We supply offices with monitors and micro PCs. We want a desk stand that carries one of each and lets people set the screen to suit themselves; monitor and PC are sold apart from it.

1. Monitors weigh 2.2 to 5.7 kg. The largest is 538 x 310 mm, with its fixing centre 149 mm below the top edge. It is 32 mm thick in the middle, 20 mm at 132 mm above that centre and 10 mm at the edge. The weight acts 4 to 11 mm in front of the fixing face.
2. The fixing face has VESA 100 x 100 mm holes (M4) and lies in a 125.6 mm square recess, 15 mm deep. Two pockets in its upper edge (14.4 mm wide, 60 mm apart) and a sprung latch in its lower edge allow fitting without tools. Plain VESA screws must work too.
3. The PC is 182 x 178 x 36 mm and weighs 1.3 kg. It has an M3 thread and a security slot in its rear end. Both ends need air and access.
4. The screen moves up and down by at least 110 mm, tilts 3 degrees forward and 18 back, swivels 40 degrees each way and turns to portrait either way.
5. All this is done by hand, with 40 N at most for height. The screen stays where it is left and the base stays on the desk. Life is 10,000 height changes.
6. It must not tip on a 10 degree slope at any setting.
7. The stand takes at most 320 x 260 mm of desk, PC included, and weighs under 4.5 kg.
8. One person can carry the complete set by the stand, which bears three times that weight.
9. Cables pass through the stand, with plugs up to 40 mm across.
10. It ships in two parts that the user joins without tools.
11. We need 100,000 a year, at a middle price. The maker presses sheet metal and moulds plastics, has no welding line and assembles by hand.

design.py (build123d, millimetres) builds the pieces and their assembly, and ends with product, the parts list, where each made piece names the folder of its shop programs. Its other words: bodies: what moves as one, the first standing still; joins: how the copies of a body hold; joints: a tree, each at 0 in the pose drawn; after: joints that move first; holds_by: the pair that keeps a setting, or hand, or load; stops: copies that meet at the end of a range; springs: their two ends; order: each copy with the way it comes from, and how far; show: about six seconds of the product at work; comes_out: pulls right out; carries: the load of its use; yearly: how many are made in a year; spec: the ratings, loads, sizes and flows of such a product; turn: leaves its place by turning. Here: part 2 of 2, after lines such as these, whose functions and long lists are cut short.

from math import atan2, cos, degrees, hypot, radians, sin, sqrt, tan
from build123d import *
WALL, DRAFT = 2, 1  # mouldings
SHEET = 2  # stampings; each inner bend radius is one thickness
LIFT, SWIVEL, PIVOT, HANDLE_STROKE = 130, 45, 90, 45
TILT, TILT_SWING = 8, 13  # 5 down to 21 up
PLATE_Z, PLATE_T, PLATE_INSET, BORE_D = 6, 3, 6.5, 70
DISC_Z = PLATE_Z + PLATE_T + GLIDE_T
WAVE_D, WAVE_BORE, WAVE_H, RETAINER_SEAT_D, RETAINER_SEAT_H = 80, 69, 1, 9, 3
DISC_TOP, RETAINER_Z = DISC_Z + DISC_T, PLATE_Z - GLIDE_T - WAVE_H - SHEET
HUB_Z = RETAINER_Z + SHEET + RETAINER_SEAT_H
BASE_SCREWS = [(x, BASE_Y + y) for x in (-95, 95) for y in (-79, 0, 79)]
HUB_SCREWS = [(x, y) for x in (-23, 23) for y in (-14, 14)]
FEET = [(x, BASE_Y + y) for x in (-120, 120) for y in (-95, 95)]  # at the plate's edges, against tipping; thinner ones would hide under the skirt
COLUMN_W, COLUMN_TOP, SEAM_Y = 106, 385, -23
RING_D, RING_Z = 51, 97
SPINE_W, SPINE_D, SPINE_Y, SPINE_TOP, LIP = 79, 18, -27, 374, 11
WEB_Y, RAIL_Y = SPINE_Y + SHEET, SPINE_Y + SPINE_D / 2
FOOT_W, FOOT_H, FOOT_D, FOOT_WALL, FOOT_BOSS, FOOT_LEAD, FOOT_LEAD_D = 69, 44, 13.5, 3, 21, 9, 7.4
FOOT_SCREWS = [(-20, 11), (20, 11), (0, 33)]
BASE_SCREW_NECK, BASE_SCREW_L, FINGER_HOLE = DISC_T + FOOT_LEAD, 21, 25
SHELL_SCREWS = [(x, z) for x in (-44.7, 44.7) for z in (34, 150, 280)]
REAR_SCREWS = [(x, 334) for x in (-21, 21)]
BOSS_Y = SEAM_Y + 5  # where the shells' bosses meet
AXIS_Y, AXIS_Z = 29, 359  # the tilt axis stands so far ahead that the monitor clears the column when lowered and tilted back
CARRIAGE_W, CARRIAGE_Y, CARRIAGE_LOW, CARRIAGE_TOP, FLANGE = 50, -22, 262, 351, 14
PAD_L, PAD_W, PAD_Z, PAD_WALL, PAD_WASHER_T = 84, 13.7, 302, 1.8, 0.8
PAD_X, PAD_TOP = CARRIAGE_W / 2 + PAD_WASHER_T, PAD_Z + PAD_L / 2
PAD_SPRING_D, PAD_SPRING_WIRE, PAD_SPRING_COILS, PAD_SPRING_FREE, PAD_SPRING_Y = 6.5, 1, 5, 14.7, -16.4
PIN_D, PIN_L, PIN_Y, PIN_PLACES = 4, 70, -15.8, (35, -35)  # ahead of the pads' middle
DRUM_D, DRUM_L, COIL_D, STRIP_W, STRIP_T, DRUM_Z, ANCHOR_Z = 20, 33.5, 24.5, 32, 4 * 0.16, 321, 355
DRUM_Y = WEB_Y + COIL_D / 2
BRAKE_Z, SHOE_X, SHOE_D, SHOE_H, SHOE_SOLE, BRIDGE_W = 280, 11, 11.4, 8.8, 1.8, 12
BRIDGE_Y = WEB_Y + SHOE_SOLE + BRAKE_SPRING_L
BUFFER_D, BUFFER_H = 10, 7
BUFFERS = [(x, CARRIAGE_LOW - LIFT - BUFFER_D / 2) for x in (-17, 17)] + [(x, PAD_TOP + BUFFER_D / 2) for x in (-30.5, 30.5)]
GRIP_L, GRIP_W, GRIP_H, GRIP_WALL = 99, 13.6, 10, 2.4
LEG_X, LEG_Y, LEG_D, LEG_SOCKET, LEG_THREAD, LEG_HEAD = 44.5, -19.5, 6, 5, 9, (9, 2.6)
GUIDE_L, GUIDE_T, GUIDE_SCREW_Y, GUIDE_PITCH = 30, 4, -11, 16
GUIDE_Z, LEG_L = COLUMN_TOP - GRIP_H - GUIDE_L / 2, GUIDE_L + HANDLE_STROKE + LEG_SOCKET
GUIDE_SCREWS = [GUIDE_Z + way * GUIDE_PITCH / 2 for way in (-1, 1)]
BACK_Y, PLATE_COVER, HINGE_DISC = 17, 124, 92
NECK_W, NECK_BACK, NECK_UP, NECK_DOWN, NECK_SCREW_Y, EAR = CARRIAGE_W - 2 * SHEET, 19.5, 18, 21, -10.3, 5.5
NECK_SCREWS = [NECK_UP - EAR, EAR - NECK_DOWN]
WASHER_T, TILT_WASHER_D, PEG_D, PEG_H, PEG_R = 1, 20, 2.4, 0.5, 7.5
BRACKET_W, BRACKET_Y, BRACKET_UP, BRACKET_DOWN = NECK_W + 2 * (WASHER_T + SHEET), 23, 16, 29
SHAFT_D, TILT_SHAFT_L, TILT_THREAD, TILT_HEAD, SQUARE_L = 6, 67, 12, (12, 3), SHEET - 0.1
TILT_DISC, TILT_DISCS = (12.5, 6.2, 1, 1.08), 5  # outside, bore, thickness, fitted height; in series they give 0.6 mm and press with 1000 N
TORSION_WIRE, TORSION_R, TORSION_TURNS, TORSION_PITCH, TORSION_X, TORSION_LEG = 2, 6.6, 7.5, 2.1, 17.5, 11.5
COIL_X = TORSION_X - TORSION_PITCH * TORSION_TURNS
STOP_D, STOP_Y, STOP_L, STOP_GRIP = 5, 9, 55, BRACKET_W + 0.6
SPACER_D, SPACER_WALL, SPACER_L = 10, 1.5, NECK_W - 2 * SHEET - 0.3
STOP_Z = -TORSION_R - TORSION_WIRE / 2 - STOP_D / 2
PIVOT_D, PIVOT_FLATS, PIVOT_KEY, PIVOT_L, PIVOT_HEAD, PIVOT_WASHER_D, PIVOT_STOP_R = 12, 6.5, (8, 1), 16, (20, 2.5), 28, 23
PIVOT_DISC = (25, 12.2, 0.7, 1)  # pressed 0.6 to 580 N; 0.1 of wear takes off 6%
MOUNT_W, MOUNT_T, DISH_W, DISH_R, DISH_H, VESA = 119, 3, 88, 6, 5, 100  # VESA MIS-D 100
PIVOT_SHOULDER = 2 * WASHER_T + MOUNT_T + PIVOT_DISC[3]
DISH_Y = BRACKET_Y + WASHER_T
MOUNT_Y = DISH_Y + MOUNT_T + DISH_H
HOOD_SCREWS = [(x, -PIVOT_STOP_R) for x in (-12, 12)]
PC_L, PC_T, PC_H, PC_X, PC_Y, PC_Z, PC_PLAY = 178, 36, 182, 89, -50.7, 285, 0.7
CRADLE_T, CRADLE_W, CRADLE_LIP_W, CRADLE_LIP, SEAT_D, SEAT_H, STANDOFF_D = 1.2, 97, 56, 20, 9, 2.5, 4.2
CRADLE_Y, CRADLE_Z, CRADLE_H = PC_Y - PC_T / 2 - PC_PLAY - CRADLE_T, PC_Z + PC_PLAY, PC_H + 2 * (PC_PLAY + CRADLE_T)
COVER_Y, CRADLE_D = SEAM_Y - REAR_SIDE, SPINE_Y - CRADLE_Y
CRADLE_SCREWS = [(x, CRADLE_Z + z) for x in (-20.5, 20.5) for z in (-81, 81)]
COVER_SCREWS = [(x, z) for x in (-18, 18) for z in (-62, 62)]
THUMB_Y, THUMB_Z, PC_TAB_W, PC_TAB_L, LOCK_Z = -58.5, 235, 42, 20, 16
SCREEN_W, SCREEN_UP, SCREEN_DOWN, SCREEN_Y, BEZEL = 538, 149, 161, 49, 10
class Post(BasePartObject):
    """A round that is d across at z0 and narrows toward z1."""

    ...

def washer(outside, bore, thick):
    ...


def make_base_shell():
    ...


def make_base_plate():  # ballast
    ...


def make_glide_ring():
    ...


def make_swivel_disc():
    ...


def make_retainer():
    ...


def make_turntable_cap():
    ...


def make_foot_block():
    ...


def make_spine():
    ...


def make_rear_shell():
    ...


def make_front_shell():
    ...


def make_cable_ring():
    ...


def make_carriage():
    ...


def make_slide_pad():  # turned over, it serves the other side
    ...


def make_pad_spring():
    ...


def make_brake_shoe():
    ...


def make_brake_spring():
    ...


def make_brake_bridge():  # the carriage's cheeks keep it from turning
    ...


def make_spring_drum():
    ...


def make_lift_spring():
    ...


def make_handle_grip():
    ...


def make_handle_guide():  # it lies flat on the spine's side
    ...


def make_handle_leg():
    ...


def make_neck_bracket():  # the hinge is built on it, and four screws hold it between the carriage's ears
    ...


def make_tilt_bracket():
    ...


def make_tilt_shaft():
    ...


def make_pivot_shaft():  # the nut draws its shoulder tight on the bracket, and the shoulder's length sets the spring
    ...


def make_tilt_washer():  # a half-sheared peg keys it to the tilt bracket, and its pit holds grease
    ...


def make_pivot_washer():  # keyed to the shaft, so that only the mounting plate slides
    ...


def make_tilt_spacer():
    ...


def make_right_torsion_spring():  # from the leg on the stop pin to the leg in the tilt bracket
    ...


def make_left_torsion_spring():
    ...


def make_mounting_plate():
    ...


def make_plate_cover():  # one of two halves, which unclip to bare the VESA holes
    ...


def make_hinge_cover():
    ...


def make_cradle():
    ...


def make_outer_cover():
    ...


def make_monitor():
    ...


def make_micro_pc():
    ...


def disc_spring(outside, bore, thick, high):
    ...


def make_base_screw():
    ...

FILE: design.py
def make_stop_pin():
    with BuildPart() as pin:
        add(screw(STOP_D, STOP_L, 8, 1.5, False))
        add(Pos(Z=-STOP_GRIP) * washer(STOP_D + 1, 4, -0.75), mode=Mode.SUBTRACT)  # groove for DIN 6799 4
    return pin.part


def screw(d, length, head_d, head_h, dome=True):
    with BuildPart() as part:
        Post(head_d, 0, head_h, 0)
        fillet(part.edges().group_by(Axis.Z)[-1], head_h * (0.8 if dome else 0.1))
        Post(d, 0, -length, 0)
    return part.part

def lock_nut(d, flats, hexagon):
    with BuildPart() as nut:
        with BuildSketch():
            RegularPolygon(flats / 2, 6, major_radius=False)
        extrude(amount=hexagon)
        Post(0.94 * flats, hexagon, hexagon + 1.8, 20)
        Hole(d / 2)
    return nut.part


def make_rod(d, z0, z1, draft=0):
    with BuildPart() as rod:
        Post(d, z0, z1, draft)
    return rod.part


def front(x, y, z):
    """A place whose z points to the screen and whose y points up."""
    return Plane((x, y, z), (-1, 0, 0), (0, 1, 0)).location


def rear(x, y, z):
    return Plane((x, y, z), (1, 0, 0), (0, -1, 0)).location


def side(way, x, y=0, z=0):
    """A place on the left (-1) or right (1) whose z points outward."""
    return Plane((way * x, y, z), (0, 1, 0), (way, 0, 0)).location


def below(x, y, z):
    return Location((x, y, z), (180, 0, 0))


HEAD = Location((0, AXIS_Y, AXIS_Z), (TILT, 0, 0))

if __name__ == "__main__":
    m3x6, m3x10, m3x12 = [screw(3, length, 5.7, 1.65) for length in (6, 10, 12)]
    m4x6, m4x8, m4x12 = [screw(4, length, 7.6, 2.2) for length in (6, 8, 12)]
    long_screw, short_screw, standoff = screw(2.9, 9.5, 5.5, 2.4), screw(2.9, 8, 5.5, 2.4), washer(STANDOFF_D, 3, 4)
    glide, pad, shoe, guide, leg = make_glide_ring(), make_slide_pad(), make_brake_shoe(), make_handle_guide(), make_handle_leg()
    tilt_washer, pivot_washer, plate_cover, disc = make_tilt_washer(), make_pivot_washer(), make_plate_cover(), disc_spring(*TILT_DISC)
    foot, pin, buffer = make_rod(14, 0, -6, 10), make_rod(PIN_D, 0, PIN_L), washer(BUFFER_D, 3.2, BUFFER_H)
    sides, nut, small_nut, disc_h = (-1, 1), lock_nut(6, 10, 5.2), lock_nut(4, 7, 3.2), TILT_DISC[3]
    assembly = Compound(children=[
        Pos(Z=PLATE_Z) * make_base_plate(),  # Base plate-1
        Pos() * make_base_shell(),  # Base shell-1
        *[below(x, y, PLATE_Z) * long_screw for x, y in BASE_SCREWS],  # Base shell screw
        *[Pos(x, y, PLATE_Z) * foot for x, y in FEET],  # Foot
        Pos(Z=PLATE_Z + PLATE_T) * glide,  # Glide ring-1
        below(0, 0, PLATE_Z) * glide,  # Glide ring-2
        Pos(Z=DISC_Z) * make_swivel_disc(),  # Swivel disc-1
        Pos(Z=RETAINER_Z + SHEET) * washer(WAVE_D, WAVE_BORE, WAVE_H),  # Swivel spring-1
        Pos(Z=RETAINER_Z) * make_retainer(),  # Retainer-1
        *[below(x, y, HUB_Z - SHEET) * m4x8 for x, y in HUB_SCREWS],  # Retainer screw
        Pos(Z=DISC_TOP) * make_turntable_cap(),  # Turntable cap-1
        below(0, RAIL_Y, DISC_Z) * make_base_screw(),  # Base screw-1
        front(0, WEB_Y, DISC_TOP) * make_foot_block(),  # Foot block-1
        *[rear(x, SPINE_Y, DISC_TOP + z) * m4x12 for x, z in FOOT_SCREWS],  # Foot block screw
        *[front(x, WEB_Y + FOOT_WALL, DISC_TOP + z) * small_nut for x, z in FOOT_SCREWS],  # Foot block nut
        front(0, SPINE_Y, 0) * make_spine(),  # Spine-1
        rear(0, SEAM_Y, 0) * make_rear_shell(),  # Rear shell-1
        *[rear(x, SPINE_Y - WALL, z) * m3x6 for x, z in REAR_SCREWS],  # Rear shell screw
        front(0, SEAM_Y, 0) * make_front_shell(),  # Front shell-1
        *[front(x, BOSS_Y + WALL, z) * long_screw for x, z in SHELL_SCREWS],  # Front shell screw
        rear(0, SEAM_Y, RING_Z) * make_cable_ring(),  # Cable ring-1
        *[front(x, WEB_Y, z) * buffer for x, z in BUFFERS],  # Buffer
        *[front(x, WEB_Y + BUFFER_H, z) * m3x10 for x, z in BUFFERS],  # Buffer screw
        front(0, CARRIAGE_Y, AXIS_Z) * make_carriage(),  # Carriage-1
        *[side(s, PAD_X, RAIL_Y, PAD_Z) * pad for s in sides],  # Slide pad
        side(1, CARRIAGE_W / 2, PAD_SPRING_Y, PAD_Z) * make_pad_spring(),  # Pad spring-1
        *[side(-1, CARRIAGE_W / 2, PIN_Y, PAD_Z + z) * washer(9, 4.3, PAD_WASHER_T) for z in PIN_PLACES],  # Pad washer
        *[side(1, -PIN_L / 2, PIN_Y, PAD_Z + z) * pin for z in PIN_PLACES],  # Pad pin
        *[rear(s * SHOE_X, WEB_Y + SHOE_H, BRAKE_Z) * shoe for s in sides],  # Brake shoe
        *[front(s * SHOE_X, WEB_Y + SHOE_SOLE, BRAKE_Z) * make_brake_spring() for s in sides],  # Brake spring
        front(0, BRIDGE_Y, BRAKE_Z) * make_brake_bridge(),  # Brake bridge-1
        front(0, BRIDGE_Y + SHEET, BRAKE_Z) * m3x12,  # Brake screw, thread lock-1
        side(1, -CARRIAGE_W / 2, DRUM_Y, DRUM_Z) * make_rod(PIN_D, 0, CARRIAGE_W),  # Drum axle-1
        side(1, 0, DRUM_Y, DRUM_Z) * make_spring_drum(),  # Spring drum-1
        front(0, DRUM_Y, DRUM_Z) * make_lift_spring(),  # Lift spring-1
        front(0, WEB_Y + STRIP_T, ANCHOR_Z) * m3x6,  # Lift spring screw-1
        *[side(s, SPINE_W / 2, LEG_Y, GUIDE_Z) * guide for s in sides],  # Handle guide
        *[side(s, SPINE_W / 2, LEG_Y, GUIDE_Z) * Rot(X=180) * make_rod(6, 0, -2.5, 11) for s in sides],  # Handle brake
        *[side(s, SPINE_W / 2 + GUIDE_T, GUIDE_SCREW_Y, z) * m3x6 for s in sides for z in GUIDE_SCREWS],  # Guide screw
        Pos(0, LEG_Y, COLUMN_TOP) * make_handle_grip(),  # Handle grip-1

        *[Pos(s * LEG_X, LEG_Y, COLUMN_TOP - GRIP_WALL) * m3x10 for s in sides],  # Grip screw
        *[Pos(s * LEG_X, LEG_Y, COLUMN_TOP - GRIP_H + LEG_SOCKET - LEG_L) * leg for s in sides],  # Handle leg
        front(0, AXIS_Y - NECK_BACK, AXIS_Z) * make_neck_bracket(),  # Neck bracket-1
        *[side(s, CARRIAGE_W / 2, AXIS_Y + NECK_SCREW_Y, AXIS_Z + z) * m4x6 for s in sides for z in NECK_SCREWS],  # Neck screw
        side(1, -SPACER_L / 2, AXIS_Y, AXIS_Z) * make_tilt_spacer(),  # Tilt spacer-1
        *[HEAD * side(s, NECK_W / 2) * tilt_washer for s in sides],  # Tilt washer
        HEAD * side(-1, STOP_GRIP / 2, STOP_Y, STOP_Z) * make_stop_pin(),  # Stop pin-1
        HEAD * side(1, STOP_GRIP / 2, STOP_Y, STOP_Z) * washer(9, 4, 0.7),  # Stop clip-1
        HEAD * Plane((-COIL_X, 0, 0), (0, 0, -1), (-1, 0, 0)).location * make_right_torsion_spring(),  # Right torsion spring-1
        HEAD * Plane((COIL_X, 0, 0), (0, 0, -1), (-1, 0, 0)).location * make_left_torsion_spring(),  # Left torsion spring-1
        HEAD * rear(0, BRACKET_Y, 0) * make_tilt_bracket(),  # Tilt bracket-1
        HEAD * side(-1, BRACKET_W / 2) * make_tilt_shaft(),  # Tilt shaft-1
        *[HEAD * side(1, BRACKET_W / 2 + (k + k % 2) * disc_h) * Rot(X=180 * k) * disc for k in range(TILT_DISCS)],  # Disc spring
        *[HEAD * seat * nut for seat in (side(1, BRACKET_W / 2 + TILT_DISCS * disc_h), rear(0, BRACKET_Y - SHEET, 0))],  # Lock nut
        HEAD * rear(0, BACK_Y, 0) * make_hinge_cover(),  # Hinge cover-1
        *[HEAD * rear(x, BACK_Y, z) * m3x6 for x, z in HOOD_SCREWS],  # Hinge cover screw
        HEAD * front(0, BRACKET_Y, -PIVOT_STOP_R) * screw(4, 8, 7, 4, False),  # Pivot stop screw-1
        HEAD * rear(0, BRACKET_Y - SHEET, -PIVOT_STOP_R) * small_nut,  # Pivot stop nut-1
        *[HEAD * front(0, y, 0) * pivot_washer for y in (BRACKET_Y, DISH_Y + MOUNT_T)],  # Pivot washer

        HEAD * front(0, DISH_Y + MOUNT_T + WASHER_T, 0) * disc_spring(*PIVOT_DISC),  # Pivot spring-1
        HEAD * front(0, BRACKET_Y + PIVOT_SHOULDER, 0) * make_pivot_shaft(),  # Pivot shaft-1
        HEAD * rear(0, MOUNT_Y, 0) * make_mounting_plate(),  # Mounting plate-1
        *[HEAD * rear(0, MOUNT_Y, 0) * Rot(Z=angle) * plate_cover for angle in (0, 180)],  # Plate cover
        HEAD * rear(0, SCREEN_Y, 0) * make_monitor(),  # Monitor-1
        front(0, CRADLE_Y, CRADLE_Z) * make_cradle(),  # Cradle-1
        *[rear(x, SPINE_Y, z) * standoff for x, z in CRADLE_SCREWS],  # Cradle standoff
        *[front(x, WEB_Y, z) * m3x6 for x, z in CRADLE_SCREWS],  # Cradle screw
        rear(0, COVER_Y, CRADLE_Z) * make_outer_cover(),  # Outer cover-1
        *[front(x, CRADLE_Y + CRADLE_T - SEAT_H, CRADLE_Z + z) * short_screw for x, z in COVER_SCREWS],  # Cover screw
        Pos(PC_X, PC_Y, PC_Z) * make_micro_pc(),  # Micro PC-1
        side(1, PC_X + CRADLE_T, THUMB_Y, THUMB_Z) * screw(3, 8, 12, 2.5, False),  # Thumb screw-1
    ])


def made(name, material, finish, **more):
    return {name: {"folder": name.lower().replace(" ", "_"), "material": material, "finish": finish, **more}}


def bought(what, *names, **more):
    return {name: {"bought": what, **more} for name in names}


def copies(name, count):
    return [f"{name}-{k + 1}" for k in range(count)]


def put(way, travel, *names):
    return {"put": list(names), "from": list(way), "travel": travel}


def at_head(x, y, z):
    return list((HEAD * Pos(x, y, z)).position)


UP, DOWN, FRONT, REAR, LEFT, RIGHT = (0, 0, 1), (0, 0, -1), (0, 1, 0), (0, -1, 0), (-1, 0, 0), (1, 0, 0)
AHEAD, ASTERN = [(0, way * cos(radians(TILT)), way * sin(radians(TILT))) for way in (1, -1)]
ALOFT, ALOW = [(0, -way * sin(radians(TILT)), way * cos(radians(TILT))) for way in (1, -1)]
UNSCREWED = 17 * 360
STEEL, ZINC, GREY, SILVER, BLACK, WHITE = "steel DC01", "zinc steel", "#87898a plastic", "#b4b6b8 paint", "#1d1e20 plastic", "white plastic"
BRAKE_SCREW = "Brake screw, thread lock"
STRONG_STEEL = "structural steel S355"  # its cold-forming grade S355MC

product = {
    "name": "Monitor stand with micro PC cradle",
    "yearly": 100000,
    "pieces": {
        **made("Base shell", "ABS", GREY), **made("Turntable cap", "ABS", GREY),
        **made("Rear shell", "ABS", SILVER), **made("Outer cover", "PC-ABS", SILVER),
        **made("Front shell", "ABS", BLACK), **made("Cable ring", "ABS", "#3a3c3e plastic"),
        **made("Plate cover", "ABS", BLACK), **made("Hinge cover", "ABS", BLACK), **made("Handle grip", "PC-ABS", BLACK),
        **made("Glide ring", "acetal (POM)", WHITE), **made("Slide pad", "acetal (POM)", WHITE),
        **made("Spring drum", "acetal (POM)", WHITE), **made("Handle guide", "acetal (POM)", WHITE), **made("Brake shoe", "acetal (POM)", WHITE),
        **made("Swivel disc", "aluminium A380", "aluminium"), **made("Foot block", "aluminium A380", "aluminium"),
        **made("Base plate", STEEL, ZINC), **made("Retainer", STEEL, ZINC), **made("Spine", STEEL, ZINC), **made("Brake bridge", STEEL, ZINC),
        **made("Carriage", STRONG_STEEL, ZINC), **made("Tilt bracket", STRONG_STEEL, ZINC), **made("Mounting plate", STRONG_STEEL, ZINC),
        **made("Neck bracket", STRONG_STEEL, ZINC), **made("Cradle", STEEL, "black paint"), **made("Tilt spacer", "mild steel S235", ZINC),
        **made("Tilt washer", "phosphor bronze", "bronze"), **made("Pivot washer", "phosphor bronze", "bronze"),
        **made("Tilt shaft", "cold-heading steel C10C", ZINC, threads=[{"male": True, "d": 6, "pitch": 1, "from": [0, 0, TILT_THREAD - TILT_SHAFT_L], "to": [0, 0, -TILT_SHAFT_L]}]),
        **made("Pivot shaft", "cold-heading steel C10C", ZINC, threads=[{"male": True, "d": 6, "pitch": 1, "from": [0, 0, -PIVOT_SHOULDER - PIVOT_KEY[1] - 1], "to": [0, 0, -PIVOT_L]}]),
        **made("Handle leg", "cold-heading steel C10C", ZINC),
        **made("Right torsion spring", "spring steel", "steel"), **made("Left torsion spring", "spring steel", "steel"),
        **made("Pad spring", "spring steel", "steel"), **made("Brake spring", "spring steel", "steel"),
        **bought("ISO7380 M3x6", "Rear shell screw", "Lift spring screw", "Guide screw", "Hinge cover screw", "Cradle screw"),
        **bought("ISO7380 M3x10", "Buffer screw", "Grip screw"),
        **bought("ISO7380 M3x12", BRAKE_SCREW),
        **bought("ISO7380 M4x6", "Neck screw"),
        **bought("ISO7380 M4x8", "Retainer screw"),
        **bought("ISO7380 M4x12", "Foot block screw"),
        **bought("ISO4762 M4x8", "Pivot stop screw"),
        **bought("TAPPING 2.9x9.5", "Base shell screw", "Front shell screw"),
        **bought("TAPPING 2.9x8", "Cover screw"),
        **bought("ISO7040 M6", "Lock nut"),
        **bought("ISO10511 M4", "Foot block nut", "Pivot stop nut"),
        **bought("STANDOFF M3x4", "Cradle standoff"),
        **bought("ISO2338 4x70", "Pad pin"),
        **bought("ISO2338 4x50", "Drum axle"),
        **bought("ISO7089 M4", "Pad washer"),
        **bought("DIN6799 4", "Stop clip"),
        **bought("FOOT 14x6", "Foot"),
        **bought("FOOT 6x2.5", "Handle brake"),
        **bought("grooved clevis pin 5 x 55", "Stop pin", material="steel", finish=ZINC),
        **bought("captive D-ring thumb screw M6x21", "Base screw", material="steel", finish=ZINC,
                 threads=[{"male": True, "d": 6, "pitch": 1, "from": [0, 0, -BASE_SCREW_NECK], "to": [0, 0, -BASE_SCREW_L]}]),
        **bought("rubber bumper 10 x 7 with a steel sleeve for M3", "Buffer", material="rubber", finish="black rubber"),
        **bought("disc spring 12.5 x 6.2 x 1, free height 1.2, 1000 N as fitted", "Disc spring", material="spring steel", finish="blackened steel"),
        **bought("disc spring DIN 2093 C 25, 580 N as fitted", "Pivot spring", material="spring steel", finish="blackened steel"),
        **bought("wave spring washer 80 x 69 x 0.5, 100 N as fitted", "Swivel spring", material="spring steel", finish="blackened steel"),
        **bought("constant-force spring 46 N, four strips 32 x 0.16, free coil 18, 13000 cycles", "Lift spring",
                 material="stainless spring steel 301", finish="stainless steel"),
        **bought("knurled thumb screw DIN 653 M3x8", "Thumb screw", material="steel", finish="blackened steel",
                 threads=[{"male": True, "d": 3, "pitch": 0.5, "from": [0, 0, 0], "to": [0, 0, -8]}]),
        **bought("24 inch monitor", "Monitor", prop=True, material="ABS", finish=BLACK, grams=3300),
        **bought("micro PC 182 x 178 x 36", "Micro PC", prop=True, material="steel", finish="#2c2d30 paint", grams=1300,
                 threads=[{"male": False, "d": 3, "pitch": 0.5, "from": [0, THUMB_Y - PC_Y, THUMB_Z - PC_Z], "to": [-8, THUMB_Y - PC_Y, THUMB_Z - PC_Z]}]),
    },
    "bodies": {
        "base": ["Base plate-1"],
        "column": ["Swivel disc-1", "Swivel spring-1", "Retainer-1", *copies("Retainer screw", 4), "Turntable cap-1", "Base screw-1", "Foot block-1",
                   *copies("Foot block screw", 3), *copies("Foot block nut", 3), "Spine-1", "Rear shell-1", *copies("Rear shell screw", 2), "Front shell-1",
                   *copies("Front shell screw", 6), "Cable ring-1", *copies("Buffer", 4), *copies("Buffer screw", 4),
                   "Lift spring-1",  # only its tail stays here: the coil rides on the drum and unrolls
                   "Lift spring screw-1", *copies("Handle guide", 2), *copies("Handle brake", 2), *copies("Guide screw", 4), "Cradle-1", *copies("Cradle screw", 4),
                   *copies("Cradle standoff", 4), "Outer cover-1", *copies("Cover screw", 4)],
        "pc": ["Micro PC-1"],
        "thumb screw": ["Thumb screw-1"],
        "handle": ["Handle grip-1", *copies("Grip screw", 2), *copies("Handle leg", 2)],
        # The drum turns on its axle, and the sprung pad and shoes float
        "carriage": ["Carriage-1", *copies("Slide pad", 2), "Pad spring-1", *copies("Pad washer", 2), *copies("Pad pin", 2), "Spring drum-1", "Drum axle-1",
                     *copies("Brake shoe", 2), *copies("Brake spring", 2), "Brake bridge-1", f"{BRAKE_SCREW}-1", "Neck bracket-1", *copies("Neck screw", 4),
                     "Tilt spacer-1", "Stop pin-1", "Stop clip-1", "Right torsion spring-1", "Left torsion spring-1"],
        "head": ["Tilt bracket-1", "Tilt shaft-1", *copies("Tilt washer", 2), *copies("Disc spring", TILT_DISCS), *copies("Lock nut", 2), "Hinge cover-1",
                 *copies("Hinge cover screw", 2), "Pivot stop screw-1", "Pivot stop nut-1", *copies("Pivot washer", 2), "Pivot spring-1", "Pivot shaft-1"],
        "screen": ["Mounting plate-1", *copies("Plate cover", 2), "Monitor-1"],
    },
    "joins": [
        *[[foot, "Base plate-1", "glue"] for foot in copies("Foot", 4)],  # self-adhesive
        *[[rubber, "Spine-1", "glue"] for rubber in copies("Handle brake", 2)],  # self-adhesive
        *[[standoff, "Cradle-1", "press"] for standoff in copies("Cradle standoff", 4)],  # self-clinching
        ["Drum axle-1", "Carriage-1", "press"],  # flush with the left cheek, which lies on the anvil
        *[[half, "Mounting plate-1", "snap"] for half in copies("Plate cover", 2)],  # about 20 N pulls a half off
        ["Monitor-1", "Mounting plate-1", "snap"],  # the monitor's latch slides on a spring, and a button frees it
    ],
    "joints": [
        {"name": "swivel", "type": "hinge", "on": "base", "moves": "column", "at": [0, 0, DISC_Z], "axis": UP, "range": [-SWIVEL, SWIVEL],
         "holds_by": ["Glide ring-1", "Swivel disc-1"]},  # greased; pressed by the weight and the wave spring
        {"name": "lift", "type": "slide", "on": "column", "moves": "carriage", "at": [0, RAIL_Y, PAD_Z], "axis": UP, "range": [-LIFT, 0],
         "holds_by": ["Brake shoe-1", "Spine-1"]},  # 21 N with the pads, set by the brake's screw; the rails run in damping grease
        {"name": "tilt", "type": "hinge", "on": "carriage", "moves": "head", "at": at_head(0, 0, 0), "axis": RIGHT, "range": [-TILT_SWING, TILT_SWING],
         "holds_by": ["Tilt washer-2", "Neck bracket-1"]},  # 1.5 N m, set by the nut; the coils bear weight and return nothing
        {"name": "pivot", "type": "hinge", "on": "head", "moves": "screen", "at": at_head(0, DISH_Y, 0), "axis": AHEAD, "range": [-PIVOT, PIVOT],
         "holds_by": ["Pivot washer-1", "Mounting plate-1"]},  # the whole range needs the screen raised
        {"name": "handle", "type": "slide", "on": "column", "moves": "handle", "at": [0, LEG_Y, GUIDE_Z], "axis": UP, "range": [0, HANDLE_STROKE],
         "holds_by": ["Handle brake-1", "Handle leg-1"]},
        {"name": "thumb screw", "type": "screw", "on": "pc", "moves": "thumb screw", "at": [PC_X, THUMB_Y, THUMB_Z], "axis": RIGHT, "pitch": 0.5,
         "range": [0, UNSCREWED], "comes_out": True},
        {"name": "pc", "type": "slide", "on": "column", "moves": "pc", "at": [0, PC_Y, PC_Z], "axis": LEFT, "range": [0, 147], "comes_out": True,
         "after": {"thumb screw": UNSCREWED}},
    ],
    "stops": [
        *[{"joint": "swivel", "at": way * SWIVEL, "between": ["Swivel disc-1", "Base plate-1"]} for way in (-1, 1)],
        {"joint": "lift", "at": -LIFT, "between": ["Carriage-1", "Buffer-1"]},
        {"joint": "lift", "at": 0, "between": ["Slide pad-1", "Buffer-3"]},
        *[{"joint": "tilt", "at": way * TILT_SWING, "between": ["Tilt bracket-1", "Stop pin-1"]} for way in (-1, 1)],
        *[{"joint": "pivot", "at": way * PIVOT, "between": ["Mounting plate-1", "Pivot stop screw-1"]} for way in (-1, 1)],
        {"joint": "handle", "at": 0, "between": ["Handle grip-1", "Handle guide-1"]},
        {"joint": "handle", "at": HANDLE_STROKE, "between": ["Handle leg-1", "Handle guide-1"]},
    ],
    "springs": [
        {"copy": "Lift spring-1", "from": ["column", [0, WEB_Y, ANCHOR_Z]], "to": ["carriage", [0, WEB_Y, DRUM_Z]]},
        *[{"copy": f"{name} torsion spring-1", "from": ["carriage", at_head(way * COIL_X, TORSION_LEG, -TORSION_R)],
           "to": ["head", at_head(way * TORSION_X, BRACKET_Y, TORSION_R)]} for name, way in (("Right", -1), ("Left", 1))],
    ],
    "order": [
        put(UP, 10, "Base plate-1"),
        put(UP, 10, "Glide ring-1"), put(DOWN, 10, "Glide ring-2"), put(UP, 15, "Swivel disc-1"),
        put(DOWN, 10, "Swivel spring-1"), put(DOWN, 10, "Retainer-1"), put(DOWN, 15, *copies("Retainer screw", 4)),
        put(UP, 25, "Turntable cap-1"), put(UP, 30, "Base shell-1"), put(DOWN, 15, *copies("Base shell screw", 6)), put(DOWN, 10, *copies("Foot", 4)),
        {"group": "column", "steps": [
            put(UP, 10, "Spine-1"), put(DOWN, 60, "Foot block-1"),
            put(REAR, 20, *copies("Foot block screw", 3)), put(FRONT, 30, *copies("Foot block nut", 3)),
            put(LEFT, 20, "Handle brake-1"), put(RIGHT, 20, "Handle brake-2"),
            *[step for k, way in enumerate((LEFT, RIGHT), 1) for step in (
                {"group": f"leg {k}", "steps": [put(UP, 10, f"Handle guide-{k}"), put(DOWN, 90, f"Handle leg-{k}")]},
                put(way, 30, f"@leg {k}"), put(way, 30, f"Guide screw-{2 * k - 1}", f"Guide screw-{2 * k}"))],
            put(REAR, 40, "Cable ring-1"), put(REAR, 30, "Rear shell-1"), put(REAR, 20, *copies("Rear shell screw", 2)),
            {"group": "cradle", "steps": [
                put(UP, 10, "Cradle-1"), put(FRONT, 10, *copies("Cradle standoff", 4)),
                put(REAR, 60, "Outer cover-1"), put(FRONT, 60, *copies("Cover screw", 4))]},
            put(REAR, 30, "@cradle"), put(FRONT, 30, *copies("Cradle screw", 4)),
            {"group": "slide", "steps": [
                put(UP, 10, "Carriage-1"),
                {"group": "coil", "steps": [put(UP, 10, "Spring drum-1"), put(RIGHT, 40, "Lift spring-1")]},
                put(FRONT, 60, "@coil"), put(RIGHT, 80, "Drum axle-1", *copies("Pad pin", 2)),
                put(FRONT, 30, *copies("Brake shoe", 2)), put(FRONT, 30, *copies("Brake spring", 2)),
                put(FRONT, 30, "Brake bridge-1"), put(FRONT, 30, f"{BRAKE_SCREW}-1"),
                put(LEFT, 15, *copies("Pad washer", 2)), put(RIGHT, 15, "Pad spring-1"), put(LEFT, 20, "Slide pad-1"), put(RIGHT, 20, "Slide pad-2")]},
            put(UP, 150, "@slide"), put(FRONT, 30, "Lift spring screw-1"),
            put(FRONT, 30, *copies("Buffer", 4)), put(FRONT, 30, *copies("Buffer screw", 4)),
            put(UP, 20, "Handle grip-1"), put(UP, 20, *copies("Grip screw", 2)),
            put(FRONT, 80, "Front shell-1"), put(FRONT, 30, *copies("Front shell screw", 6)),
            {"group": "head", "steps": [  # built and set on the bench
                put(UP, 10, "Tilt bracket-1"), put(AHEAD, 15, "Pivot stop screw-1"), put(ASTERN, 50, "Pivot stop nut-1"),
                put(ASTERN, 50, "Hinge cover-1"), put(ASTERN, 50, *copies("Hinge cover screw", 2)), put(AHEAD, 10, "Pivot washer-1"),
                put(AHEAD, 25, "Mounting plate-1"), put(AHEAD, 15, "Pivot washer-2"), put(AHEAD, 15, "Pivot spring-1"), put(AHEAD, 30, "Pivot shaft-1"),
                put(ASTERN, 50, "Lock nut-2"),
                {"group": "neck", "steps": [
                    put(UP, 10, "Neck bracket-1"),
                    {"group": "coils", "steps": [put(UP, 10, "Tilt spacer-1"), put(LEFT, 40, "Right torsion spring-1"), put(RIGHT, 40, "Left torsion spring-1")]},
                    put(FRONT, 40, "@coils")]},
                put(ASTERN, 60, "@neck"), put(ASTERN, 40, *copies("Tilt washer", 2)), put(LEFT, 80, "Tilt shaft-1"),
                put(LEFT, 80, "Stop pin-1"), put(ASTERN, 40, "Stop clip-1"),  # a lever holds the coils wound until the pin is in
                *[put(RIGHT, 20, disc) for disc in copies("Disc spring", TILT_DISCS)], put(RIGHT, 20, "Lock nut-1")]},
            put(FRONT, 60, "@head"), put(LEFT, 30, *copies("Neck screw", 4)[:2]), put(RIGHT, 30, *copies("Neck screw", 4)[2:]),
            *[{"put": [half], "path": [[7 * a for a in ASTERN], [70 * a for a in way]]} for half, way in zip(copies("Plate cover", 2), (ALOFT, ALOW))]]},
        put(UP, 30, "@column"), put(DOWN, 30, "Base screw-1"),
        {"put": ["Monitor-1"], "turn": {"at": at_head(0, BACK_Y, PLATE_COVER / 2 + 0.6), "axis": RIGHT, "angle": 7}, "path": [[0, 0, 7], [0, 40, 0]]},
        put(LEFT, 157, "Micro PC-1"), put(RIGHT, 15, "Thumb screw-1"),
    ],
    "show": [
        {"move": {"lift": -LIFT}, "seconds": 1}, {"move": {"lift": 0}, "seconds": 1},
        {"move": {"tilt": -TILT_SWING}, "seconds": 0.5}, {"move": {"tilt": TILT_SWING}, "seconds": 0.6},
        {"move": {"pivot": PIVOT}, "seconds": 1}, {"move": {"swivel": -SWIVEL}, "seconds": 0.8},
        {"move": {"swivel": 0, "pivot": 0, "tilt": 0}, "seconds": 1.2},
        {"move": {"handle": HANDLE_STROKE}, "seconds": 0.5}, {"move": {"handle": 0}, "seconds": 0.4},
    ],
    "carries": [{"on": ["Mounting plate-1"], "newtons": 56}],  # the heaviest monitor, 5.7 kg
    "spec": {"mates": [["Mounting plate-1", "VESA 100"]],
             "loads": [{"on": "Handle grip-1", "newtons": 105, "way": UP}]},  # the whole set, carried
}
